**Kick-off: rolling wire garment rack**

Small clothes shops and people in flats without wardrobes need one piece of furniture for coats, shoes, boxes and a few bags. We will make a rolling wire garment rack with a bright metal look, for dry rooms. Plan on 30,000 a year.

**Use**
- Long coats need 1,100 mm free below the clothes rod, and at least 1 m of rod. Common hangers fit bars up to 30 mm thick.
- Boxes and shoes go below the clothes, and more boxes above. Storage heights must adjust in steps of 30 mm or less. Nothing 35 mm wide may drop through a shelf.
- Loads, all at once: 40 kg evenly spread on each shelf, 25 kg of clothes, and at least three bags of 2 kg each, kept apart from the clothes.
- The loaded rack is pushed by its frame. 100 N against blocked wheels must not bend it for good.
- It must turn on the spot and stay put when parked.

**Size and mass**
- It stands against 1.5 m of wall and rolls end first through a doorway 700 mm wide and 1,980 mm high.
- It ships flat. No packed piece may be longer than 1,350 mm.
- One person lifts it over a step when empty: 14 kg at most.

**Assembly and spares**
- The owner builds it at home with simple hand tools and no power tools.
- Castors must be the common type with an M10 x 20 threaded stem, so that owners can replace them.

**Cost and maker**
- Aim for a works cost below 220 dollars.
- The maker is a wire-goods and tube shop. Its lathes take work up to 500 mm long, and it has no machine that rolls a form into long tube.

## Design

## What the loads ask for

Three shelves at 40 kg, 25 kg of clothes and four bags at 2 kg make 153 kg. With the rack's own 13.6 kg, each castor carries 42 kg if they share equally. Bags at one end and a 100 N push from the front, 1 m up, raise the busiest to about 550 N. The load tests will use more than the brief: 50 kg a shelf, 30 kg on the rod and 3 kg a hook. The top shelf's corners are the worst: (40 + 25) / 4 kg plus the shelf's own weight is about 170 N each.

Three problems shape the rack: a shelf that moves in small steps yet holds the posts upright, a tall post in a short carton, and a clothes load that light wire can't take just anywhere.

## Choices weighed

| Question | Options | Decision |
|---|---|---|
| Shelf to post | Pins in drilled posts; screwed clamps; wedged cones | Pins leave loose corners, which would need braces across the clothes. Clamps need a screw at each of 12 corners. Cones tighten under load and need no screw. |
| Post | One tube; four turned sections; two ground sections | One tube is about 1,680 mm long, against a 1,350 mm carton. Turned sections of under 500 mm need 12 joints a rack; two sections need four. |
| Shelf | 1 mm sheet; welded wire | A plain sheet of 1,069 x 454 mm weighs 3.8 kg. The wire shelf weighs about 2.0 kg. |
| Rod support | From cross ribs; from the end trusses | Half the clothes load on the middle of a 6 mm rib gives 123 N x 444 mm / 4 / 21.2 mm³ = 640 MPa. The ends take it. |

## Holding a shelf at any step

The posts are 25 x 1.2 mm tube with a ring groove every 25.4 mm. Two equal plastic halves close round the post, and their inner bead drops into one groove. The shelf's conical collar then slides down over them and squeezes them onto the post.

Both cones taper 1.5 degrees a side. Any friction coefficient above tan 1.5° = 0.026 keeps them locked, and a tap from below frees them. About 35 mm of cone bears at each corner, so the twelve shelf collars also resist sway and the front stays open.

The grooves are round, 0.35 mm deep, and leave 0.85 mm of wall. With no roller for long tube and a 500 mm lathe, they are plunge-ground. That costs more than rolling, but keeps each post to two sections.

## Splitting the post

The sections are 902 and 776 mm long. Headed steel plugs are pressed into their ends: a nut below, a stud above. A spigot with 0.15 mm of play centres them, and their flanges meet metal to metal. The flanges' chamfers form the groove at the joint, so the 25.4 mm steps run on unbroken.

## A shelf made of small trusses

Each side has two 5 mm rims, 22 mm apart, with a 3 mm zigzag between them. Four 6 mm ribs cross under the upper long rims and carry fourteen 2 mm deck wires.

A middle rib takes 240 / 1,059 of the load, or 89 N. Through the deck wires this makes 5.4 N·m: 5,400 / 21.2 = 255 MPa, against 355 for S355. A 5 mm rib would reach 440 MPa and yield.

Each deck wire bears 28 N, spread over its length: 28 N / 1,059 mm x (240 mm)² / 12 / 0.785 mm³ = 162 MPa. Wires of 2.5 mm would add 0.6 kg and bring the rack to 14.2 kg, over its limit.

The gaps are 26.8 mm between deck wires and 31.5 mm beside the long rims. These rims stand 3 mm above the deck.

## Clothes and bags

The rod is the posts' tube again, which serves the cost aim and suits the hangers. Spread clothes give 245 N x 1,046 mm / 8 / 510 mm³ = 63 MPa, against 235.

A strip hanger hooks over the middle of each top end rim and carries the rod on a lip. A tab under the lower rim stops it from lifting, and a screw ties it to the rod.

Four hooks sit on two 5.5 mm wires across the right end, wedged onto the posts like a shelf. At 2 kg a hook and with free wire ends, bending both down and sideways gives 4,940 N·mm / 16.3 mm³ = 303 MPa, against 355. The 3 kg test load relies on the collars to hold the wires' ends.

## Rolling and parking

Four bought swivel castors with 75 mm wheels, rated at 70 kg, let the rack turn on the spot. The front two have pedal brakes.

## Pieces and processes at 30,000 a year

| Pieces | Material | Process and what it asks |
|---|---|---|
| Posts, rod | S235 tube | Saw, ream, grind the posts' grooves, nickel-chrome; stock tube, 23 mm seats |
| Rims, ribs, deck and rail wires | S355 wire | Straighten and cut; few lengths, rims mitred to the collars |
| Zigzags, hooks | S355 wire | CNC bending; one radius in each |
| Collars | DC01 sheet, 1.5 mm | Stamp and draw; even wall, open cone |
| Rod hangers | S235 strip, 2.5 mm | Progressive die; 3 mm inside radius at lip and tab |
| Plugs, rod nuts, hook balls | C10C | Cold heading; flanges as press stops, no undercuts |
| Sleeve halves | ABS | Moulding; one mould for both halves, no slides |
| Post caps | PP | Moulding; crush ribs that grip the tube |

Castors, M6 x 16 button-head screws and the wall strap are bought. Shelves and hook rail are welded, then plated whole, before any plastic is near them.

## Order of assembly

The factory presses plugs and caps into the plated tubes. The owner then:
1. screws castors into the lower posts;
2. clips on sleeves and lowers the bottom and middle shelves;
3. screws on the upper posts;
4. fits the hook rail, then the top shelf;
5. hooks on the hangers, lays in the rod and tightens two screws;
6. seats every corner with a mallet;
7. screws the strap's plate to the wall and clips the parked rack to it.

## Check against the brief

| Target | Verdict |
|---|---|
| 1,100 mm below the rod | Met with the middle deck bare: 1,105 mm, less about 3 mm for the full rod's sag. Each groove lower adds 25.4 mm for what stands there |
| 1 m of rod; hangers for bars up to 30 mm | Met: 1,028 mm between the lips; 25 mm rod |
| Steps of 30 mm or less | Met: 25.4 mm |
| Nothing 35 mm wide drops through | Met: widest gap 31.5 mm |
| 40 kg a shelf, 25 kg of clothes, three 2 kg bags | To be tested: ribs 255 MPa; rims estimated below 285 MPa; hook wires 303 MPa with four bags, against 355 |
| 100 N against blocked wheels | To be tested: at most 34 N·m estimated in a post, / 510 mm³ x notch factor 2.6 = 173 MPa, against 235 |
| Turns on the spot; stays parked | Turning met: four swivels. Brakes to be tested |
| 1.5 m of wall | Met: about 1,176 mm with castors swung out |
| Doorway 700 x 1,980 mm | Met: about 550 mm with castors swung out; 1,783 mm high |
| Packed piece 1,350 mm | Met: shelf 1,069 mm |
| 14 kg | Met without the wider feet: 13.6 kg. With them, to be worked out |
| No power tools | Met for the rack: flat 17 mm spanner, 4 mm hex key, mallet. The wall strap takes a screwdriver; brick walls are still open |
| M10 x 20 castors | Met |
| Below 220 dollars | Not costed; served by one tube size, one sleeve mould, one collar and bought castors. A costing is due before release, first of all for the 280 ground grooves a rack |

Posts weigh about 4.6 kg and shelves 5.9 kg. Tube with a 1.0 mm wall would save only 0.8 kg and leave 0.65 mm under the grooves, so I keep 1.2 mm. Shelves and a rod 150 mm longer, posts 127 mm taller, a fifth rib in each shelf and 2.5 mm deck wires would bring the rack to 15.6 kg, 1.6 kg too much. As it is, 28 mm of rod and 5 mm of coat height (2 mm under a full rod) are spare, and 0.4 kg is left for the wider feet below; whether the feet can do with that has to be worked out.

I accept these weak spots, except the first two; all are estimates still to be tested:
- **Tipping, still missed:** a narrow rack with a full top and empty low shelves tips at about 6 degrees. Load it from the bottom, and while the low shelves are empty, count the clothes against the top shelf's load. A webbing strap in the box ties the parked rack to the wall. It loops round the top shelf's rear rims and unclips for rolling; its plate goes up with a screwdriver, into timber or screw-in plasterboard anchors. A fixing for brick that needs no power drill has yet to be found, and all the fixings must be pull-tested. Before release, wider feet, joined from front to rear so that they don't bend the posts, must set the castors further apart, within the 700 mm doorway. The stance has to be worked out and tilt-tested. The model doesn't yet have the feet or the strap.
- **Uneven loads:** about 18 kg on 420 x 300 mm, centred over a middle rib, bends it. About 0.7 kg on one point of a single deck wire, midway between ribs, bends the wire. This stays open: the brief asks for spread loads only, so the buyer must be asked whether that covers daily use. If not, ribs and deck wires must be thicker, and their weight saved elsewhere.
- **Pushing by the rod:** a hanger begins to yield at about 70 N along a full rod, and a tab at about 150 N of forward pull on an empty one. Push by the posts.
- **Blocked wheels:** a groove's root begins to yield at a push of 135 N or a little more, and the end rims pass 0.6 of yield at about 150 N sideways, or 85 N on a single post.

design.py (build123d, millimetres) builds the pieces and their assembly, and ends with product, the parts list, where each made piece names the folder of its shop programs. Its other words: bodies: what moves as one, the first standing still; joins: how the copies of a body hold; joints: a tree, each at 0 in the pose drawn; rolls: how it runs on the floor; order: each copy with the way it comes from, and how far; show: about six seconds of the product at work; along: threaded on before the wire is fixed; carries: the load of its use; yearly: how many are made in a year; spec: the ratings, loads, sizes and flows of such a product.

FILE: design.py
"""Rolling wire garment rack: grooved posts, three wire shelves, a clothes rod and a hook rail."""
from math import asin, atan, atan2, cos, degrees, hypot, radians, sin, sqrt, tan

from build123d import *


# Posts
SPAN_X, SPAN_Y = 1035, 420  # between post centres
TUBE_D, TUBE_WALL = 25, 1.2
TUBE_BORE = TUBE_D - 2 * TUBE_WALL
GROOVE_PITCH, GROOVE_R, GROOVE_DEPTH = 25.4, 1.25, 0.35  # round and shallow; ground in instead of rolled
FIRST_GROOVE_Z = 190  # groove 0
MARK_EVERY, MARK_ABOVE = 7, 4.5  # every seventh groove is doubled as a counting mark
SHELF_GROOVES, RAIL_GROOVE = (0, 14, 62), 51
SEAM_GROOVE = 32  # two sections a post; the chamfers of their plugs make this groove

# Flanged steel plugs, pressed into reamed seats in the tube ends
# Knurls are drawn as plain cylinders, at their size once pressed in
SEAT_D, SEAT_LEAD, SEAT_SPARE = 23, 0.3, 1  # cleans up the widest stock bore
PLUG_D, PLUG_LEAD, PLUG_R, PLUG_CUP_D = SEAT_D + 0.06, 1, 0.2, 18
POST_THREAD, POST_PITCH, POST_SINK, STUD_L = 10, 1.5, 12.5, 14  # M10 of castor stems and post joints
INSERT_L, INSERT_FLANGE, INSERT_EDGE, INSERT_WEB = 30, 3, 0.5, 16
JOINT_L, JOINT_FLANGE, JOINT_EDGE, NUT_WEB, STUD_WEB = 20, 2, 0.8, 18, 7
SOCKET_D, SOCKET_L = 15, 6.5  # in the joint nut
SPIGOT_D, SPIGOT_L, SPIGOT_LEAD = SOCKET_D - 0.15, SOCKET_L - 0.5, 0.8  # centres the upper post; the flanges meet first
CAP_WALL, CAP_SKIRT, CAP_SKIRT_D, CAP_SKIRT_WALL, DRAFT = 2, 10, SEAT_D - 0.6, 1.2, 1
CAP_RIBS, CAP_RIB_W, CAP_RIB_D, CAP_RIB_LEAD = 6, 1.5, SEAT_D + 0.2, 3  # crush ribs

# Shelf lock
TAPER = 1.5  # degrees a side, sleeve and collar alike
SLEEVE_D, SLEEVE_SHOWS = 31, 6
SLEEVE_L, SLEEVE_GAP = 44, 0.4
SQUEEZE = 0.03  # of the sleeve's wall on post and collar, once it is wedged
SLEEVE_BORE = TUBE_D - 2 * SQUEEZE
BEAD_Z, BEAD_R, BEAD_H = 28, GROOVE_R - 0.25, GROOVE_DEPTH - 0.1  # clears the groove's root and edges
SLEEVE_LEAD, SLEEVE_LEAD_L = 1, 3  # guides the collar on
ARROW_Z, ARROW_W, ARROW_L, ARROW_DEPTH = 15, 5, 8, 0.5  # points to the end that goes up
TONGUE_ZS, TONGUE_W, TONGUE_L, NOTCH_W = (10, 20), 7, 2.6, 7.4  # the tongues reach past the post's middle and snap on
COLLAR_L, COLLAR_WALL = 40, 1.5

# Shelves; heights count from the collar's lower edge
RIM_D, RIB_D, ZIGZAG_D, DECK_D = 5, 6, 3, 2
DEBURR = 0.5  # chamfer on free wire ends
RIM_Z, TRUSS_H, RIM_MITRE = 32.5, 22, 50
SET_DOWN = 0.05  # welded wires sink together by a fifth of the thinner one; drawn just touching
RIB_Z = RIM_Z - (RIM_D + RIB_D) / 2 + SET_DOWN
DECK_Z = RIB_Z + (RIB_D + DECK_D) / 2 - SET_DOWN
END_RIM_Z = DECK_Z + (DECK_D + RIM_D) / 2 - SET_DOWN
ZIGZAG_PITCH, ZIGZAG_R, ZIGZAG_TAIL = 60, 4.5, 11
LONG_WAVES, END_WAVES = 16, 5
RIBS, RIB_PITCH = 4, 4 * ZIGZAG_PITCH
DECK_WIRES, DECK_PITCH = 14, 28.8
OVERHANG = 3.5  # of ribs, deck wires and hooks past the middle of the wire that they cross
TRUSS_LEAN = degrees(atan(tan(radians(TAPER)) / sin(radians(RIM_MITRE))))  # both rims lie on the cone

# Clothes rod
ROD_L, ROD_DROP = 1046, 104  # drop: from the upper end rim to the rod's axis
ROD_THREAD, ROD_PITCH, ROD_SINK = 6, 1, 7  # M6 rod nut
ROD_NUT_L, ROD_FLANGE, ROD_WEB = 15, 4, 10  # the flange bears on the hanger
SCREW_L, SCREW_HEAD_D, SCREW_HEAD_H, SCREW_KEY = 16, 10.5, 3.3, 4  # ISO 7380 M6 button head
HANGER_W, HANGER_T, HANGER_R, HANGER_CORNER = 24, 2.5, 3, 3  # its bends lie along the strip's rolling direction
HANGER_HOOK_R, HANGER_RETURN, HANGER_LIP, HANGER_KNEES = 3.5, 8, 14, (40, 88)
HANGER_HOLE = 6.6  # the rod lies on the lip, and the screw passes freely
TAB_W, TAB_L, TAB_GAP, TAB_SLOT = 8, 5, 0.5, HANGER_T  # the tab under the lower end rim keeps the hook from lifting

# Hook rail
HOOKS, HOOK_PITCH, HOOK_D = 4, 100, 4
HOOK_SHANK, HOOK_R, HOOK_ANGLE, HOOK_TIP = 54, 18, 165, 38
BALL_D = 8
RAIL_D, RAIL_L = 5.5, SPAN_Y + 10

# Bought swivel castor; its balls and brake ramp are left out
CASTOR_H, WHEEL_D, WHEEL_W, TRAIL, AXLE_D = 96, 75, 24, 24, 8
STEM_L, HEX_AF, HEX_H, KINGPIN_D = 20, 17, 3.5, 12
RACE_D, RACE_H, CROWN_D, CROWN_H = 37, 4.5, 40, 6
FORK_W, FORK_T, FORK_EYE_R = 33, 2, 7.5
PEDAL_L, PEDAL_T, PEDAL_TREAD, PEDAL_TOP, PEDAL_HOLE = 76, 1.5, 12, 6, 4
PEDAL_RISE, PEDAL_TILT, PLAY = 8, 12, 0.1
CROWN_Z = CASTOR_H - HEX_H - RACE_H

BASE, TOP = (Align.CENTER, Align.CENTER, Align.MIN), (Align.CENTER, Align.CENTER, Align.MAX)
EDGE = (Align.CENTER, Align.MIN)
UNDERSIDE = Plane((0, 0, 0), z_dir=(0, 0, -1))


def groove_z(n):
    return FIRST_GROOVE_Z + n * GROOVE_PITCH


def collar_z(n):
    return groove_z(n) - BEAD_Z + SLEEVE_SHOWS


def sleeve_r(z):
    return SLEEVE_D / 2 - z * tan(radians(TAPER))


def collar_r(z):
    return sleeve_r(z + SLEEVE_SHOWS) - SQUEEZE + COLLAR_WALL


def rim_offset(z):
    """How far an upper rim lies outside the line of the posts."""
    return collar_r(z) * sin(radians(RIM_MITRE))


def rim_length(span, z):
    return span - 2 * collar_r(z) * cos(radians(RIM_MITRE))


def spread(count, pitch):
    return [(i - (count - 1) / 2) * pitch for i in range(count)]


SEAM_Z, TOP_Z = groove_z(SEAM_GROOVE), collar_z(SHELF_GROOVES[-1]) + COLLAR_L - CAP_WALL
POST_ENDS = [(CASTOR_H + INSERT_FLANGE, SEAM_Z - JOINT_FLANGE), (SEAM_Z + JOINT_FLANGE, TOP_Z)]
POST_SEATS = [(INSERT_L, JOINT_L), (JOINT_L, CAP_SKIRT)]  # lengths of the plugs at each section's foot and top
LONG_RIM_L, END_RIM_L = rim_length(SPAN_X, RIM_Z), rim_length(SPAN_Y, END_RIM_Z)
RIM_Y, RIM_X = SPAN_Y / 2 + rim_offset(RIM_Z), SPAN_X / 2 + rim_offset(END_RIM_Z)
RIB_L, DECK_L = round(2 * (RIM_Y + OVERHANG)), round(2 * (RIM_X + OVERHANG))


def post_length(section):
    low, high = POST_ENDS[section]
    return high - low


def post_grooves(section):
    """Grooves and counting marks, from the section's lower end."""
    low, high = POST_ENDS[section]
    heights = [groove_z(n) for n in range(SHELF_GROOVES[-1] + 1)]
    heights += [groove_z(n) + MARK_ABOVE for n in range(MARK_EVERY - 1, SHELF_GROOVES[-1], MARK_EVERY)]
    return sorted(z - low for z in heights if low < z < high)


def make_tube(length, seats):
    """Along z, with a seat for a plug of that length at its lower and its upper end."""
    with BuildPart() as tube:
        Cylinder(TUBE_D / 2, length, align=BASE)
        Hole(TUBE_BORE / 2)
        for end, plug in zip((UNDERSIDE, Plane.XY.offset(length)), seats):
            with Locations(end):
                Cylinder(SEAT_D / 2, plug + SEAT_SPARE, align=TOP, mode=Mode.SUBTRACT)
                Cone(SEAT_D / 2, SEAT_D / 2 + SEAT_LEAD, SEAT_LEAD, align=TOP, mode=Mode.SUBTRACT)
    return tube.part


def make_post(section):
    with BuildPart() as post:
        add(make_tube(post_length(section), POST_SEATS[section]))
        with BuildSketch(Plane.XZ):
            with Locations([(TUBE_D / 2 - GROOVE_DEPTH + GROOVE_R, z) for z in post_grooves(section)]):
                Circle(GROOVE_R)
        revolve(axis=Axis.Z, mode=Mode.SUBTRACT)
    return post.part


def make_lower_post():
    return make_post(0)


def make_upper_post():
    return make_post(1)


def make_plug(length, flange, edge, web):
    """Its face at z = 0; behind the flange a knurled shank, cupped down to the web."""
    with BuildPart() as plug:
        Cylinder(TUBE_D / 2, flange, align=BASE)
        chamfer(plug.edges().sort_by(Axis.Z)[0], edge)
        with Locations((0, 0, flange)):
            Cylinder(PLUG_D / 2, length, align=BASE)
        fillet(plug.edges().filter_by_position(Axis.Z, flange - PLUG_R, flange + PLUG_R).sort_by(SortBy.LENGTH)[0], PLUG_R)
        chamfer(plug.edges().sort_by(Axis.Z)[-1], PLUG_LEAD)
        with Locations((0, 0, web)):
            Cone(PLUG_CUP_D / 2 - 1, PLUG_CUP_D / 2, flange + length - web, align=BASE, mode=Mode.SUBTRACT)
    return plug.part


def make_foot_insert():
    with BuildPart() as insert:
        add(make_plug(INSERT_L, INSERT_FLANGE, INSERT_EDGE, INSERT_WEB))
        with Locations(UNDERSIDE):  # M10 castor stem
            CounterSinkHole(POST_THREAD / 2, POST_SINK / 2, counter_sink_angle=90)
    return insert.part


def make_joint_nut():
    with BuildPart() as nut:
        add(make_plug(JOINT_L, JOINT_FLANGE, JOINT_EDGE, NUT_WEB))
        Cylinder(SOCKET_D / 2, SOCKET_L, align=BASE, mode=Mode.SUBTRACT)
        with Locations(UNDERSIDE.offset(-SOCKET_L)):
            CounterSinkHole(POST_THREAD / 2, POST_SINK / 2, counter_sink_angle=90)
    return nut.part


def make_joint_stud():
    with BuildPart() as stud:
        add(make_plug(JOINT_L, JOINT_FLANGE, JOINT_EDGE, STUD_WEB))
        Cylinder(SPIGOT_D / 2, SPIGOT_L, align=TOP)
        chamfer(stud.edges().sort_by(Axis.Z)[0], SPIGOT_LEAD)
        Cylinder(POST_THREAD / 2, SPIGOT_L + STUD_L, align=TOP)
    return stud.part


def make_rod_nut():
    with BuildPart() as nut:
        add(make_plug(ROD_NUT_L, ROD_FLANGE, HANGER_R, ROD_WEB))  # its chamfer clears the bend of the hanger's lip
        with Locations(UNDERSIDE):
            CounterSinkHole(ROD_THREAD / 2, ROD_SINK / 2, counter_sink_angle=90)
    return nut.part


def make_post_cap():
    root, crest = CAP_SKIRT_D / 2 - CAP_SKIRT_WALL / 4, CAP_RIB_D / 2
    with BuildPart() as cap:
        Cylinder(TUBE_D / 2, CAP_WALL, align=BASE)
        fillet(cap.edges().sort_by(Axis.Z)[-1], CAP_WALL / 2)
        with BuildSketch():
            Circle(CAP_SKIRT_D / 2)
        extrude(amount=-CAP_SKIRT, taper=DRAFT)
        with BuildSketch(Plane.XZ):
            Polygon((root, 0), (crest, 0), (crest, CAP_RIB_LEAD - CAP_SKIRT), (root, -CAP_SKIRT), align=None)
        rib = revolve(axis=Axis.Z, revolution_arc=degrees(CAP_RIB_W / crest), mode=Mode.PRIVATE)
        with PolarLocations(0, CAP_RIBS):
            add(rib)
        with BuildSketch(Plane.XY.offset(-CAP_SKIRT)):
            Circle(CAP_SKIRT_D / 2 - CAP_SKIRT_WALL - CAP_SKIRT * tan(radians(DRAFT)))
        extrude(amount=CAP_SKIRT, taper=DRAFT, mode=Mode.SUBTRACT)
        fillet(cap.edges(Select.LAST).sort_by(Axis.Z)[-1], CAP_SKIRT_WALL / 2)
    return cap.part


def make_sleeve_half():
    bore, edge, lead = SLEEVE_BORE / 2, SLEEVE_GAP / 2, SLEEVE_L - SLEEVE_LEAD_L
    with BuildPart() as half:
        with BuildSketch(Plane.XZ):
            Polygon((bore, 0), (sleeve_r(0), 0), (sleeve_r(lead), lead), (sleeve_r(SLEEVE_L) - SLEEVE_LEAD, SLEEVE_L), (bore, SLEEVE_L), align=None)
            with Locations((bore - BEAD_H + BEAD_R, BEAD_Z)):
                Circle(BEAD_R)
        revolve(axis=Axis.Z)
        with BuildPart(mode=Mode.INTERSECT):  # one half, its ends drafted, with a tongue and a notch on each edge
            for side, (tongue_z, notch_z) in ((1, TONGUE_ZS), (-1, TONGUE_ZS[::-1])):
                with BuildSketch(Plane.XZ):
                    with Locations((edge, SLEEVE_L / 2)):
                        Trapezoid(SLEEVE_L, SLEEVE_D, 90 - DRAFT, rotation=-90, align=EDGE)
                    with Locations((edge, tongue_z)):
                        Trapezoid(TONGUE_W, TONGUE_L, 85, rotation=90, align=EDGE)
                    with Locations((edge, notch_z)):
                        Trapezoid(NOTCH_W, TONGUE_L, 85, rotation=-90, align=EDGE, mode=Mode.SUBTRACT)
                extrude(amount=SLEEVE_D, dir=(0, side, 0))
        with BuildSketch(Plane.YZ.offset(sleeve_r(ARROW_Z) - ARROW_DEPTH)):
            with Locations((0, ARROW_Z)):
                Polygon((-ARROW_W / 2, 0), (ARROW_W / 2, 0), (0, ARROW_L), align=None)
        extrude(amount=2 * ARROW_DEPTH, mode=Mode.SUBTRACT)
    return half.part


def make_collar():
    with BuildPart() as collar:
        Cone(collar_r(0), collar_r(COLLAR_L), COLLAR_L, align=BASE)
        Cone(collar_r(0) - COLLAR_WALL, collar_r(COLLAR_L) - COLLAR_WALL, COLLAR_L, align=BASE, mode=Mode.SUBTRACT)
    return collar.part


def make_wire(d, length):
    with BuildPart() as wire:
        Cylinder(d / 2, length, rotation=(0, 90, 0))
        chamfer(wire.edges().filter_by(GeomType.CIRCLE), DEBURR)
    return wire.part


def make_rim(length):
    """Both ends are mitred to lie on the collars."""
    with BuildPart() as rim:
        add(make_wire(RIM_D, length + 4 * RIM_D))
        for side in (-1, 1):
            facing = (side * cos(radians(RIM_MITRE)), sin(radians(RIM_MITRE)), 0)
            split(bisect_by=Plane((side * length / 2, 0, 0), z_dir=facing), keep=Keep.BOTTOM)
    return rim.part


def make_long_rim():
    return make_rim(LONG_RIM_L)


def make_end_rim():
    return make_rim(END_RIM_L)


def make_cross_rib():
    return make_wire(RIB_D, RIB_L)


def make_deck_wire():
    return make_wire(DECK_D, DECK_L)


def make_rail_wire():
    return make_wire(RAIL_D, RAIL_L)


def zigzag_corners(waves):
    """Corners of a zigzag's centre line in x and z; its rounded crests just reach both rims."""
    run, rise = ZIGZAG_PITCH / 2, TRUSS_H - RIM_D - ZIGZAG_D - 2 * ZIGZAG_R
    slope = atan2(rise, run) + asin(2 * ZIGZAG_R / hypot(run, rise))
    peak = run * tan(slope) / 2
    corners = [(x, peak if i % 2 else -peak) for i, x in enumerate(spread(2 * waves + 1, run))]
    tail = (corners[-1][0] + ZIGZAG_TAIL * cos(slope), -peak + ZIGZAG_TAIL * sin(slope))
    return [(-tail[0], tail[1]), *corners, tail]


def make_zigzag(waves):
    with BuildPart() as zigzag:
        with BuildLine(Plane.XZ) as path:
            FilletPolyline(zigzag_corners(waves), radius=ZIGZAG_R)
        with BuildSketch(path.wire() ^ 0):
            Circle(ZIGZAG_D / 2)
        sweep()
        chamfer(zigzag.faces().filter_by(GeomType.PLANE).edges(), DEBURR)
    return zigzag.part


def make_long_zigzag():
    return make_zigzag(LONG_WAVES)


def make_end_zigzag():
    return make_zigzag(END_WAVES)


def make_clothes_rod():
    return make_tube(ROD_L, (ROD_NUT_L, ROD_NUT_L))


def hanger_corners():
    """Corners of the strip's middle below the hook, in x (outward) and z from the rim's axis."""
    outer, inner = HANGER_HOOK_R + HANGER_T / 2, ROD_L / 2 + ROD_FLANGE + HANGER_T / 2 - RIM_X
    top, bottom = RIM_D / 2 - HANGER_HOOK_R, -ROD_DROP - TUBE_D / 2 - HANGER_T / 2
    return [(outer, top), (outer, -HANGER_KNEES[0]), (inner, -HANGER_KNEES[1]), (inner, bottom), (inner - HANGER_LIP, bottom)]


TAB_ROOT_Z = -TRUSS_H - RIM_D / 2 - TAB_GAP - HANGER_T - HANGER_R
TAB_CUT = TAB_L + radians(90) * (HANGER_R + 0.43 * HANGER_T)  # the tab's length in the flat


def make_rod_hanger():
    x, z = hanger_corners()[0]
    middle = HANGER_R + HANGER_T / 2
    with BuildPart() as hanger:
        with BuildSketch(Plane.XZ):
            with BuildLine():
                Line((-x, z - HANGER_RETURN), (-x, z))
                CenterArc((0, z), x, 180, -180)
                FilletPolyline(hanger_corners(), radius=middle)
            trace(line_width=HANGER_T)
        extrude(amount=HANGER_W / 2, both=True)
        fillet([e for face in hanger.faces().sort_by(SortBy.AREA) if abs(face.area - HANGER_W * HANGER_T) < 0.01
                for e in face.edges().sort_by(SortBy.LENGTH)[:2]], HANGER_CORNER)
        with Locations(Plane.YZ * Pos(0, -ROD_DROP)):
            Hole(HANGER_HOLE / 2)
        with BuildSketch(Plane.YZ):  # the window that the tab leaves
            with Locations((0, TAB_ROOT_Z + TAB_CUT / 2)):
                RectangleRounded(TAB_W + 2 * TAB_SLOT, TAB_CUT + 2 * TAB_SLOT, TAB_SLOT / 2)
        extrude(amount=x + HANGER_T, mode=Mode.SUBTRACT)
        with BuildSketch(Plane.XZ):
            with BuildLine():
                Line((x, TAB_ROOT_Z - TAB_SLOT), (x, TAB_ROOT_Z))
                bend = CenterArc((x - middle, TAB_ROOT_Z), middle, 0, 90)
                PolarLine(bend @ 1, TAB_L, 180)
            trace(line_width=HANGER_T)
        extrude(amount=TAB_W / 2, both=True)
    return hanger.part


def hook_path():
    with BuildLine(Plane.XZ) as path:
        shank = Line((0, 0), (0, -HOOK_SHANK))
        bow = CenterArc((HOOK_R, -HOOK_SHANK), HOOK_R, 180, HOOK_ANGLE)
        PolarLine(bow @ 1, HOOK_TIP, HOOK_ANGLE - 90)
    return path.wire()


def make_hook():
    with BuildPart() as hook:
        with BuildSketch():
            Circle(HOOK_D / 2)
        sweep(path=hook_path())
        chamfer(hook.faces().filter_by(GeomType.PLANE).edges(), DEBURR)
    return hook.part


BALL_FLAT = sqrt(BALL_D**2 - HOOK_D**2) / 2  # from the ball's centre to the flat that is welded


def make_hook_ball():
    with BuildPart() as ball:
        with Locations((0, 0, BALL_FLAT)):
            Sphere(BALL_D / 2)
        split(bisect_by=Plane.XY)
    return ball.part


def make_rod_screw():
    with BuildPart() as screw:
        Cylinder(SCREW_HEAD_D / 2, SCREW_HEAD_H, align=BASE)
        fillet(screw.edges().sort_by(Axis.Z)[-1], SCREW_HEAD_H - 0.5)
        with BuildSketch():
            Circle(ROD_THREAD / 2)
        extrude(amount=-SCREW_L)
        with BuildSketch(Plane.XY.offset(SCREW_HEAD_H)):
            RegularPolygon(SCREW_KEY / 2, 6, major_radius=False)
        extrude(amount=-SCREW_KEY / 2, mode=Mode.SUBTRACT)
    return screw.part


def make_castor_stem():
    with BuildPart() as stem:
        with Locations((0, 0, CROWN_Z)):
            Cylinder(RACE_D / 2, RACE_H, align=BASE)
        fillet(stem.edges().sort_by(Axis.Z)[-1], RACE_H - 1)
        with BuildSketch(Plane.XY.offset(CASTOR_H)):
            RegularPolygon(HEX_AF / 2, 6, major_radius=False)
        extrude(amount=-HEX_H)
        with Locations((0, 0, CASTOR_H)):
            Cylinder(POST_THREAD / 2, STEM_L, align=BASE)
        with Locations((0, 0, CROWN_Z - CROWN_H - FORK_T - PLAY)):  # kingpin and lower race cup
            Cylinder(KINGPIN_D / 2, CROWN_H + FORK_T + PLAY, align=BASE)
            Cylinder(KINGPIN_D, FORK_T, align=BASE)
    return stem.part

def make_castor_fork(braked=False):
    axle, back, front = (-TRAIL, WHEEL_D / 2), -TRAIL, CROWN_D / 2 - 1
    with BuildPart() as fork:
        with BuildSketch(Plane.XZ):  # side outline
            Polygon((back, CROWN_Z - 1), (back, CROWN_Z - CROWN_H), (front, CROWN_Z - CROWN_H), (front, CROWN_Z - 1), align=None)
            with Locations(axle):
                Circle(FORK_EYE_R)
            make_hull()
        extrude(amount=FORK_W / 2, both=True)
        with BuildSketch() as plan:  # the legs wrap round the front of the swivel
            with Locations((front - CROWN_D, 0)):
                SlotOverall(2 * CROWN_D, FORK_W)
        extrude(amount=CROWN_Z, mode=Mode.INTERSECT)
        fillet(fork.faces().sort_by(Axis.Z)[-1].edges(), FORK_T)
        with BuildSketch():
            offset(plan.sketch, -FORK_T)
        extrude(amount=CROWN_Z - CROWN_H, mode=Mode.SUBTRACT)
        with BuildSketch(Plane.XZ):  # ball race in the crown
            with Locations((CROWN_D / 4 + 2, CROWN_Z - CROWN_H / 2)):
                RectangleRounded(CROWN_D / 2 - 4, CROWN_H, FORK_T)
        revolve(axis=Axis.Z)
        Hole(KINGPIN_D / 2 + PLAY)
        near = FORK_W / 2 + (PEDAL_T + 2 * PLAY if braked else 0)
        with BuildSketch(Plane.XZ.offset(near)):  # riveted axle
            with Locations(axle):
                Circle(AXLE_D / 2)
        extrude(amount=-near - FORK_W / 2)
        for y, way in ((near, 1), (-FORK_W / 2, -1)):
            with BuildSketch(Plane.XZ.offset(y)):
                with Locations(axle):
                    Circle(AXLE_D * 0.7)
            extrude(amount=way * FORK_T, taper=40)
    return fork.part


def make_castor_wheel():
    with BuildPart() as wheel:
        Cylinder(WHEEL_D / 2, WHEEL_W, rotation=(90, 0, 0))
        fillet(wheel.edges().filter_by(GeomType.CIRCLE), WHEEL_W / 4)
        Cylinder(AXLE_D, FORK_W - 2 * (FORK_T + PLAY), rotation=(90, 0, 0))
        Cylinder(AXLE_D / 2 + PLAY, FORK_W, rotation=(90, 0, 0), mode=Mode.SUBTRACT)
    return wheel.part

def make_brake_pedal():
    tip = PEDAL_L / 2 - PEDAL_TREAD / 2
    top = PEDAL_TOP + tip * tan(radians(PEDAL_RISE))
    with BuildPart() as pedal:
        with BuildSketch(Plane.XZ):
            with BuildLine():
                ThreePointArc((-tip, top), (0, -FORK_EYE_R), (tip, top))
                Polyline((tip, top), (0, PEDAL_TOP), (-tip, top))
            make_face()
            Circle(AXLE_D / 2 + PLAY, mode=Mode.SUBTRACT)
            with Locations((-tip / 2, 2), (tip / 2, 2)):
                Circle(PEDAL_HOLE / 2, mode=Mode.SUBTRACT)
        extrude(amount=PEDAL_T)
        for side in (-1, 1):  # two treads
            with BuildSketch(Plane.XY.offset(PEDAL_TOP) * Rot(0, -side * PEDAL_RISE, 0) * Rot(-PEDAL_RISE, 0, 0)):
                with Locations((side * (PEDAL_L / 2 - PEDAL_TREAD), -(PEDAL_TREAD + PEDAL_T) / 2)):
                    SlotOverall(2 * PEDAL_TREAD, PEDAL_TREAD)
            extrude(amount=-PEDAL_T)
    return pedal.part


# Places
CORNERS = [(-SPAN_X / 2, -SPAN_Y / 2), (SPAN_X / 2, -SPAN_Y / 2), (SPAN_X / 2, SPAN_Y / 2), (-SPAN_X / 2, SPAN_Y / 2)]
LOCKS = [(c, n) for n in SHELF_GROOVES for c in range(4)] + [(1, RAIL_GROOVE), (2, RAIL_GROOVE)]  # corner, groove
HANGER_Z = collar_z(SHELF_GROOVES[-1]) + END_RIM_Z
ROD_Z = HANGER_Z - ROD_DROP
PEDAL_Y = -FORK_W / 2 - PLAY

if __name__ == "__main__":
    def on_posts(z, corners=CORNERS):
        return [Pos(x, y, z) for x, y in corners]

    shelves = [Pos(0, 0, collar_z(n)) for n in SHELF_GROOVES]
    sides, ends = (Rot(0, 0, 0), Rot(0, 0, 180)), (Rot(0, 0, 90), Rot(0, 0, 270))
    long_trusses = [shelf * side * Pos(0, -RIM_Y, RIM_Z) * Rot(-TRUSS_LEAN, 0, 0) for shelf in shelves for side in sides]
    end_trusses = [shelf * end * Pos(0, -RIM_X, END_RIM_Z) * Rot(-TRUSS_LEAN, 0, 0) for shelf in shelves for end in ends]
    rail = Pos(SPAN_X / 2 + collar_r(RIM_Z) + RAIL_D / 2, 0, collar_z(RAIL_GROOVE) + RIM_Z) * Rot(0, -TAPER, 0)
    hooks = [rail * Pos((RAIL_D + HOOK_D) / 2 - SET_DOWN, y, OVERHANG) for y in spread(HOOKS, HOOK_PITCH)]
    hook_tip = Pos(hook_path() @ 1) * Rot(0, 180 - HOOK_ANGLE, 0)
    axle = Pos(-TRAIL, 0, WHEEL_D / 2)
    front, rear = on_posts(0, CORNERS[:2]), on_posts(0, CORNERS[2:])

    lower_post, upper_post = make_lower_post(), make_upper_post()
    insert, nut, stud, cap = make_foot_insert(), make_joint_nut(), make_joint_stud(), make_post_cap()
    half, collar, rib, deck_wire = make_sleeve_half(), make_collar(), make_cross_rib(), make_deck_wire()
    long_rim, end_rim, long_zigzag, end_zigzag = make_long_rim(), make_end_rim(), make_long_zigzag(), make_end_zigzag()
    rod_nut, hanger, rail_wire, hook, ball = make_rod_nut(), make_rod_hanger(), make_rail_wire(), make_hook(), make_hook_ball()
    stem, fork, brake_fork, wheel, pedal = make_castor_stem(), make_castor_fork(), make_castor_fork(True), make_castor_wheel(), make_brake_pedal()

    assembly = Compound(children=[
        *[at * lower_post for at in on_posts(POST_ENDS[0][0])],  # Lower post
        *[at * upper_post for at in on_posts(POST_ENDS[1][0])],  # Upper post
        *[at * insert for at in on_posts(CASTOR_H)],  # Foot insert
        *[at * Rot(180, 0, 0) * nut for at in on_posts(SEAM_Z)],  # Joint nut
        *[at * stud for at in on_posts(SEAM_Z)],  # Joint stud
        *[at * cap for at in on_posts(TOP_Z)],  # Post cap
        *[Pos(*CORNERS[c], groove_z(n) - BEAD_Z) * side * half for c, n in LOCKS for side in sides],  # Sleeve half
        *[Pos(*CORNERS[c], collar_z(n)) * collar for c, n in LOCKS],  # Collar
        *[truss * Pos(0, 0, z) * long_rim for truss in long_trusses for z in (0, -TRUSS_H)],  # Long rim
        *[truss * Pos(0, 0, z) * end_rim for truss in end_trusses for z in (0, -TRUSS_H)],  # End rim
        *[truss * Pos(0, 0, -TRUSS_H / 2) * long_zigzag for truss in long_trusses],  # Long zigzag
        *[truss * Pos(0, 0, -TRUSS_H / 2) * Rot(180, 0, 0) * end_zigzag for truss in end_trusses],  # End zigzag
        *[shelf * Pos(x, 0, RIB_Z) * ends[0] * rib for shelf in shelves for x in spread(RIBS, RIB_PITCH)],  # Cross rib
        *[shelf * Pos(0, y, DECK_Z) * deck_wire for shelf in shelves for y in spread(DECK_WIRES, DECK_PITCH)],  # Deck wire
        Pos(-ROD_L / 2, 0, ROD_Z) * Rot(0, 90, 0) * make_clothes_rod(),  # Clothes rod-1
        *[side * Pos(ROD_L / 2 + ROD_FLANGE, 0, ROD_Z) * Rot(0, -90, 0) * rod_nut for side in sides],  # Rod nut
        *[side * Pos(RIM_X, 0, HANGER_Z) * hanger for side in sides],  # Rod hanger
        *[side * Pos(ROD_L / 2 + ROD_FLANGE + HANGER_T, 0, ROD_Z) * Rot(0, 90, 0) * make_rod_screw() for side in sides],  # Rod screw
        *[rail * Pos(0, 0, z) * ends[0] * rail_wire for z in (0, -TRUSS_H)],  # Rail wire
        *[at * hook for at in hooks],  # Hook
        *[at * hook_tip * ball for at in hooks],  # Hook ball
        *[at * stem for at in front + rear],  # Castor stem
        *[at * brake_fork for at in front],  # Brake fork
        *[at * fork for at in rear],  # Castor fork
        *[at * axle * wheel for at in front + rear],  # Castor wheel
        *[at * axle * Pos(0, PEDAL_Y, 0) * Rot(0, PEDAL_TILT, 0) * pedal for at in front],  # Brake pedal
    ])


def copies(name, count, batch=0):
    """The names of one batch of a piece's copies."""
    return [f"{name}-{batch * count + i + 1}" for i in range(count)]


def put(names, way=(0, 0, 1), travel=30):
    return {"put": [names] if isinstance(names, str) else names, "from": way, "travel": travel}


def made(name, material, finish, *threads):
    piece = {"folder": name.lower().replace(" ", "_"), "material": material, "finish": finish}
    return {name: piece | ({"threads": list(threads)} if threads else {})}


def thread(male, d, pitch, start, end):
    return {"male": male, "d": d, "pitch": pitch, "from": [0, 0, start], "to": [0, 0, end]}


POSTS = ["Lower post", "Upper post"]
DOWN = (0, 0, -1)
FORKS = copies("Brake fork", 2) + copies("Castor fork", 2)
joins, order = [], []

# Factory: the plugs are pressed into the plated tubes, up to their flanges
for name, plugs in zip(POSTS, (("Foot insert", "Joint nut"), ("Joint stud", "Post cap"))):
    for post, low, high in zip(*(copies(piece, 4) for piece in (name, *plugs))):
        joins += [[low, post, "press"], [high, post, "press"]]
        order.append({"group": post.lower(), "steps": [put(post), put(low, DOWN, 40), put(high)]})
joins += [[nut, "Clothes rod-1", "press"] for nut in copies("Rod nut", 2)]
order.append({"group": "rod", "steps": [put("Clothes rod-1"), put("Rod nut-1", (1, 0, 0)), put("Rod nut-2", (-1, 0, 0))]})

# Factory: the mat and four trusses of each shelf are resistance-welded in jigs, and the rims are arc-welded to the collars.
# Nuggets, and the beads that cover the mitres' tips, aren't drawn
for s in range(len(SHELF_GROOVES)):
    ribs, deck, collars = copies("Cross rib", RIBS, s), copies("Deck wire", DECK_WIRES, s), copies("Collar", 4, s)
    joins += [[wire, rib, "weld"] for wire in deck for rib in ribs]
    steps = [put(ribs), put(deck)]
    for kind, n, outward, c in (("Long", 0, (0, -1, 0), 0), ("Long", 1, (0, 1, 0), 2), ("End", 0, (1, 0, 0), 1), ("End", 1, (-1, 0, 0), 3)):
        upper, lower = copies(f"{kind} rim", 2, 2 * s + n)
        zigzag = f"{kind} zigzag-{2 * s + n + 1}"
        joins += [[rim, other, "weld"] for rim in (upper, lower) for other in (zigzag, collars[c], collars[(c + 1) % 4])]
        joins += [[wire, upper, "weld"] for wire in (ribs if kind == "Long" else deck)]
        truss = f"{kind.lower()} truss {2 * s + n + 1}"
        order.append({"group": truss, "steps": [put(lower), put(zigzag), put(upper)]})
        steps.append(put("@" + truss, outward))
    order.append({"group": f"shelf {s + 1}", "steps": steps + [put(collars, DOWN, 50)]})

# Factory: the hook rail is resistance-welded
rail_wires, rail_collars = copies("Rail wire", 2), ["Collar-13", "Collar-14"]
joins += [[wire, other, "weld"] for wire in rail_wires for other in rail_collars + copies("Hook", HOOKS)]
joins += [[ball, hook, "weld"] for ball, hook in zip(copies("Hook ball", HOOKS), copies("Hook", HOOKS))]
order.append({"group": "rail", "steps": [put(copies("Hook", HOOKS)), put(copies("Hook ball", HOOKS)),
                                         put(rail_wires, (-1, 0, 0)), put(rail_collars, (-1, 0, 0))]})

for i, (c, n) in enumerate(LOCKS):
    post = f"{POSTS[n > SEAM_GROOVE]}-{c + 1}"
    for half in copies("Sleeve half", 2, i):
        joins += [[half, f"Collar-{i + 1}", "press"], [half, post, "snap"]]
joins += [["Rod hanger-1", "End rim-9", "rests"], ["Rod hanger-2", "End rim-11", "rests"]]  # hooked over the upper rim; the screwed rod keeps their tabs under the lower one


def lock_on(group, groove, section):
    """Sleeves from the sides, then the weldment down over that section of the posts."""
    pairs = [copies("Sleeve half", 2, i) for i, (c, n) in enumerate(LOCKS) if n == groove]
    return [put([a for a, b in pairs], (1, 0, 0)), put([b for a, b in pairs], (-1, 0, 0)),
            put("@" + group, travel=POST_ENDS[section][1] - collar_z(groove) + 10)]


# Owner
order += [put("@" + post.lower()) for post in copies(POSTS[0], 4)]
order += [put([f"Castor stem-{c + 1}", FORKS[c], f"Castor wheel-{c + 1}"] + copies("Brake pedal", 2)[c:c + 1], DOWN)
          for c in range(4)]
order += lock_on("shelf 1", SHELF_GROOVES[0], 0) + lock_on("shelf 2", SHELF_GROOVES[1], 0)
order += [put("@" + post.lower()) for post in copies(POSTS[1], 4)]
order += lock_on("rail", RAIL_GROOVE, 1) + lock_on("shelf 3", SHELF_GROOVES[2], 1)
for n, side in ((1, 1), (2, -1)):  # hooked on with its foot held out, then swung in until the tab is under the lower rim
    order.append({"put": [f"Rod hanger-{n}"], "turn": {"at": [side * RIM_X, 0, HANGER_Z], "axis": [0, -side, 0], "angle": 25},
                  "path": [[-side * 6, 0, 14], [side * 40, 0, 0]]})
order += [put("@rod", (0, -1, 0), 40), put("Rod screw-1", (1, 0, 0)), put("Rod screw-2", (-1, 0, 0))]

bodies, joints = {"frame": []}, []
for c, (x, y) in enumerate(CORNERS, 1):
    hub = [x - TRAIL, y, WHEEL_D / 2]
    bodies |= {f"fork {c}": [FORKS[c - 1]], f"wheel {c}": [f"Castor wheel-{c}"]}
    joints += [{"name": f"swivel {c}", "type": "hinge", "on": "frame", "moves": f"fork {c}", "at": [x, y, CROWN_Z], "axis": [0, 0, 1]},
               {"name": f"wheel {c}", "type": "hinge", "on": f"fork {c}", "moves": f"wheel {c}", "at": hub, "axis": [0, 1, 0]}]
    if c <= 2:
        bodies[f"pedal {c}"] = [f"Brake pedal-{c}"]
        joints.append({"name": f"brake {c}", "type": "hinge", "on": f"fork {c}", "moves": f"pedal {c}", "at": hub, "axis": [0, -1, 0],
                       "range": [0, 2 * PEDAL_TILT], "holds_by": [f"Brake pedal-{c}", FORKS[c - 1]]})  # by the castor's own ramp

TUBE_STEEL, HEADED = "mild steel S235", "cold-heading steel C10C"
WIRE_STEEL = "structural steel S355"
CASTOR = {"bought": "swivel castor 75 mm, 70 kg, stem M10 x 20 (front pair with side brake)", "finish": "zinc steel", "material": "steel DC01"}
pieces = {}
for name in (*POSTS, "Clothes rod"):
    pieces |= made(name, TUBE_STEEL, "chrome")
for name in ("Long rim", "End rim", "Long zigzag", "End zigzag", "Cross rib", "Deck wire", "Rail wire", "Hook"):
    pieces |= made(name, WIRE_STEEL, "chrome")

product = {
    "name": "Wire garment rack",
    "yearly": 30000,
    "pieces": {
        **pieces,
        **made("Collar", "steel DC01", "chrome"),
        **made("Rod hanger", TUBE_STEEL, "chrome"),
        **made("Hook ball", HEADED, "chrome"),
        **made("Sleeve half", "ABS", "black plastic"),
        **made("Post cap", "PP", "black plastic"),
        **made("Foot insert", HEADED, "zinc steel", thread(False, POST_THREAD, POST_PITCH, 0, INSERT_WEB)),
        **made("Joint nut", HEADED, "zinc steel", thread(False, POST_THREAD, POST_PITCH, SOCKET_L, NUT_WEB)),
        **made("Joint stud", HEADED, "zinc steel", thread(True, POST_THREAD, POST_PITCH, -SPIGOT_L - POST_PITCH, -SPIGOT_L - STUD_L)),
        **made("Rod nut", HEADED, "zinc steel", thread(False, ROD_THREAD, ROD_PITCH, 0, ROD_WEB)),
        "Rod screw": {"bought": "ISO7380 M6x16", "finish": "zinc steel"},  # with a locking patch
        "Castor stem": CASTOR | {"grams": 50, "threads": [thread(True, POST_THREAD, POST_PITCH, CASTOR_H, CASTOR_H + STEM_L)]},
        "Castor fork": CASTOR | {"grams": 90},
        "Brake fork": CASTOR | {"grams": 90},
        "Brake pedal": CASTOR | {"grams": 15},
        "Castor wheel": CASTOR | {"finish": "black plastic", "material": "PA6", "grams": 80},
    },
    "bodies": bodies,
    "joins": joins,
    "joints": joints,
    "rolls": {"along": [1, 0, 0], "wheels": [[f"wheel {c}", f"Castor wheel-{c}"] for c in range(1, 5)]},
    "order": order,
    "show": [{"move": {"roll": 500}, "seconds": 3},
             {"move": {f"swivel {c}": 180 for c in range(1, 5)}, "seconds": 2},
             {"move": {"brake 1": 2 * PEDAL_TILT, "brake 2": 2 * PEDAL_TILT}, "seconds": 1}],
    "carries": [{"on": ["Clothes rod-1"], "newtons": 295}, {"on": copies("Hook", HOOKS), "newtons": 120},
                *[{"on": copies("Deck wire", DECK_WIRES, s), "newtons": 490} for s in range(len(SHELF_GROOVES))]],
    "spec": {"size": [1170, 470, 1783], "mates": [["Foot insert-1", "M10"]]},
}
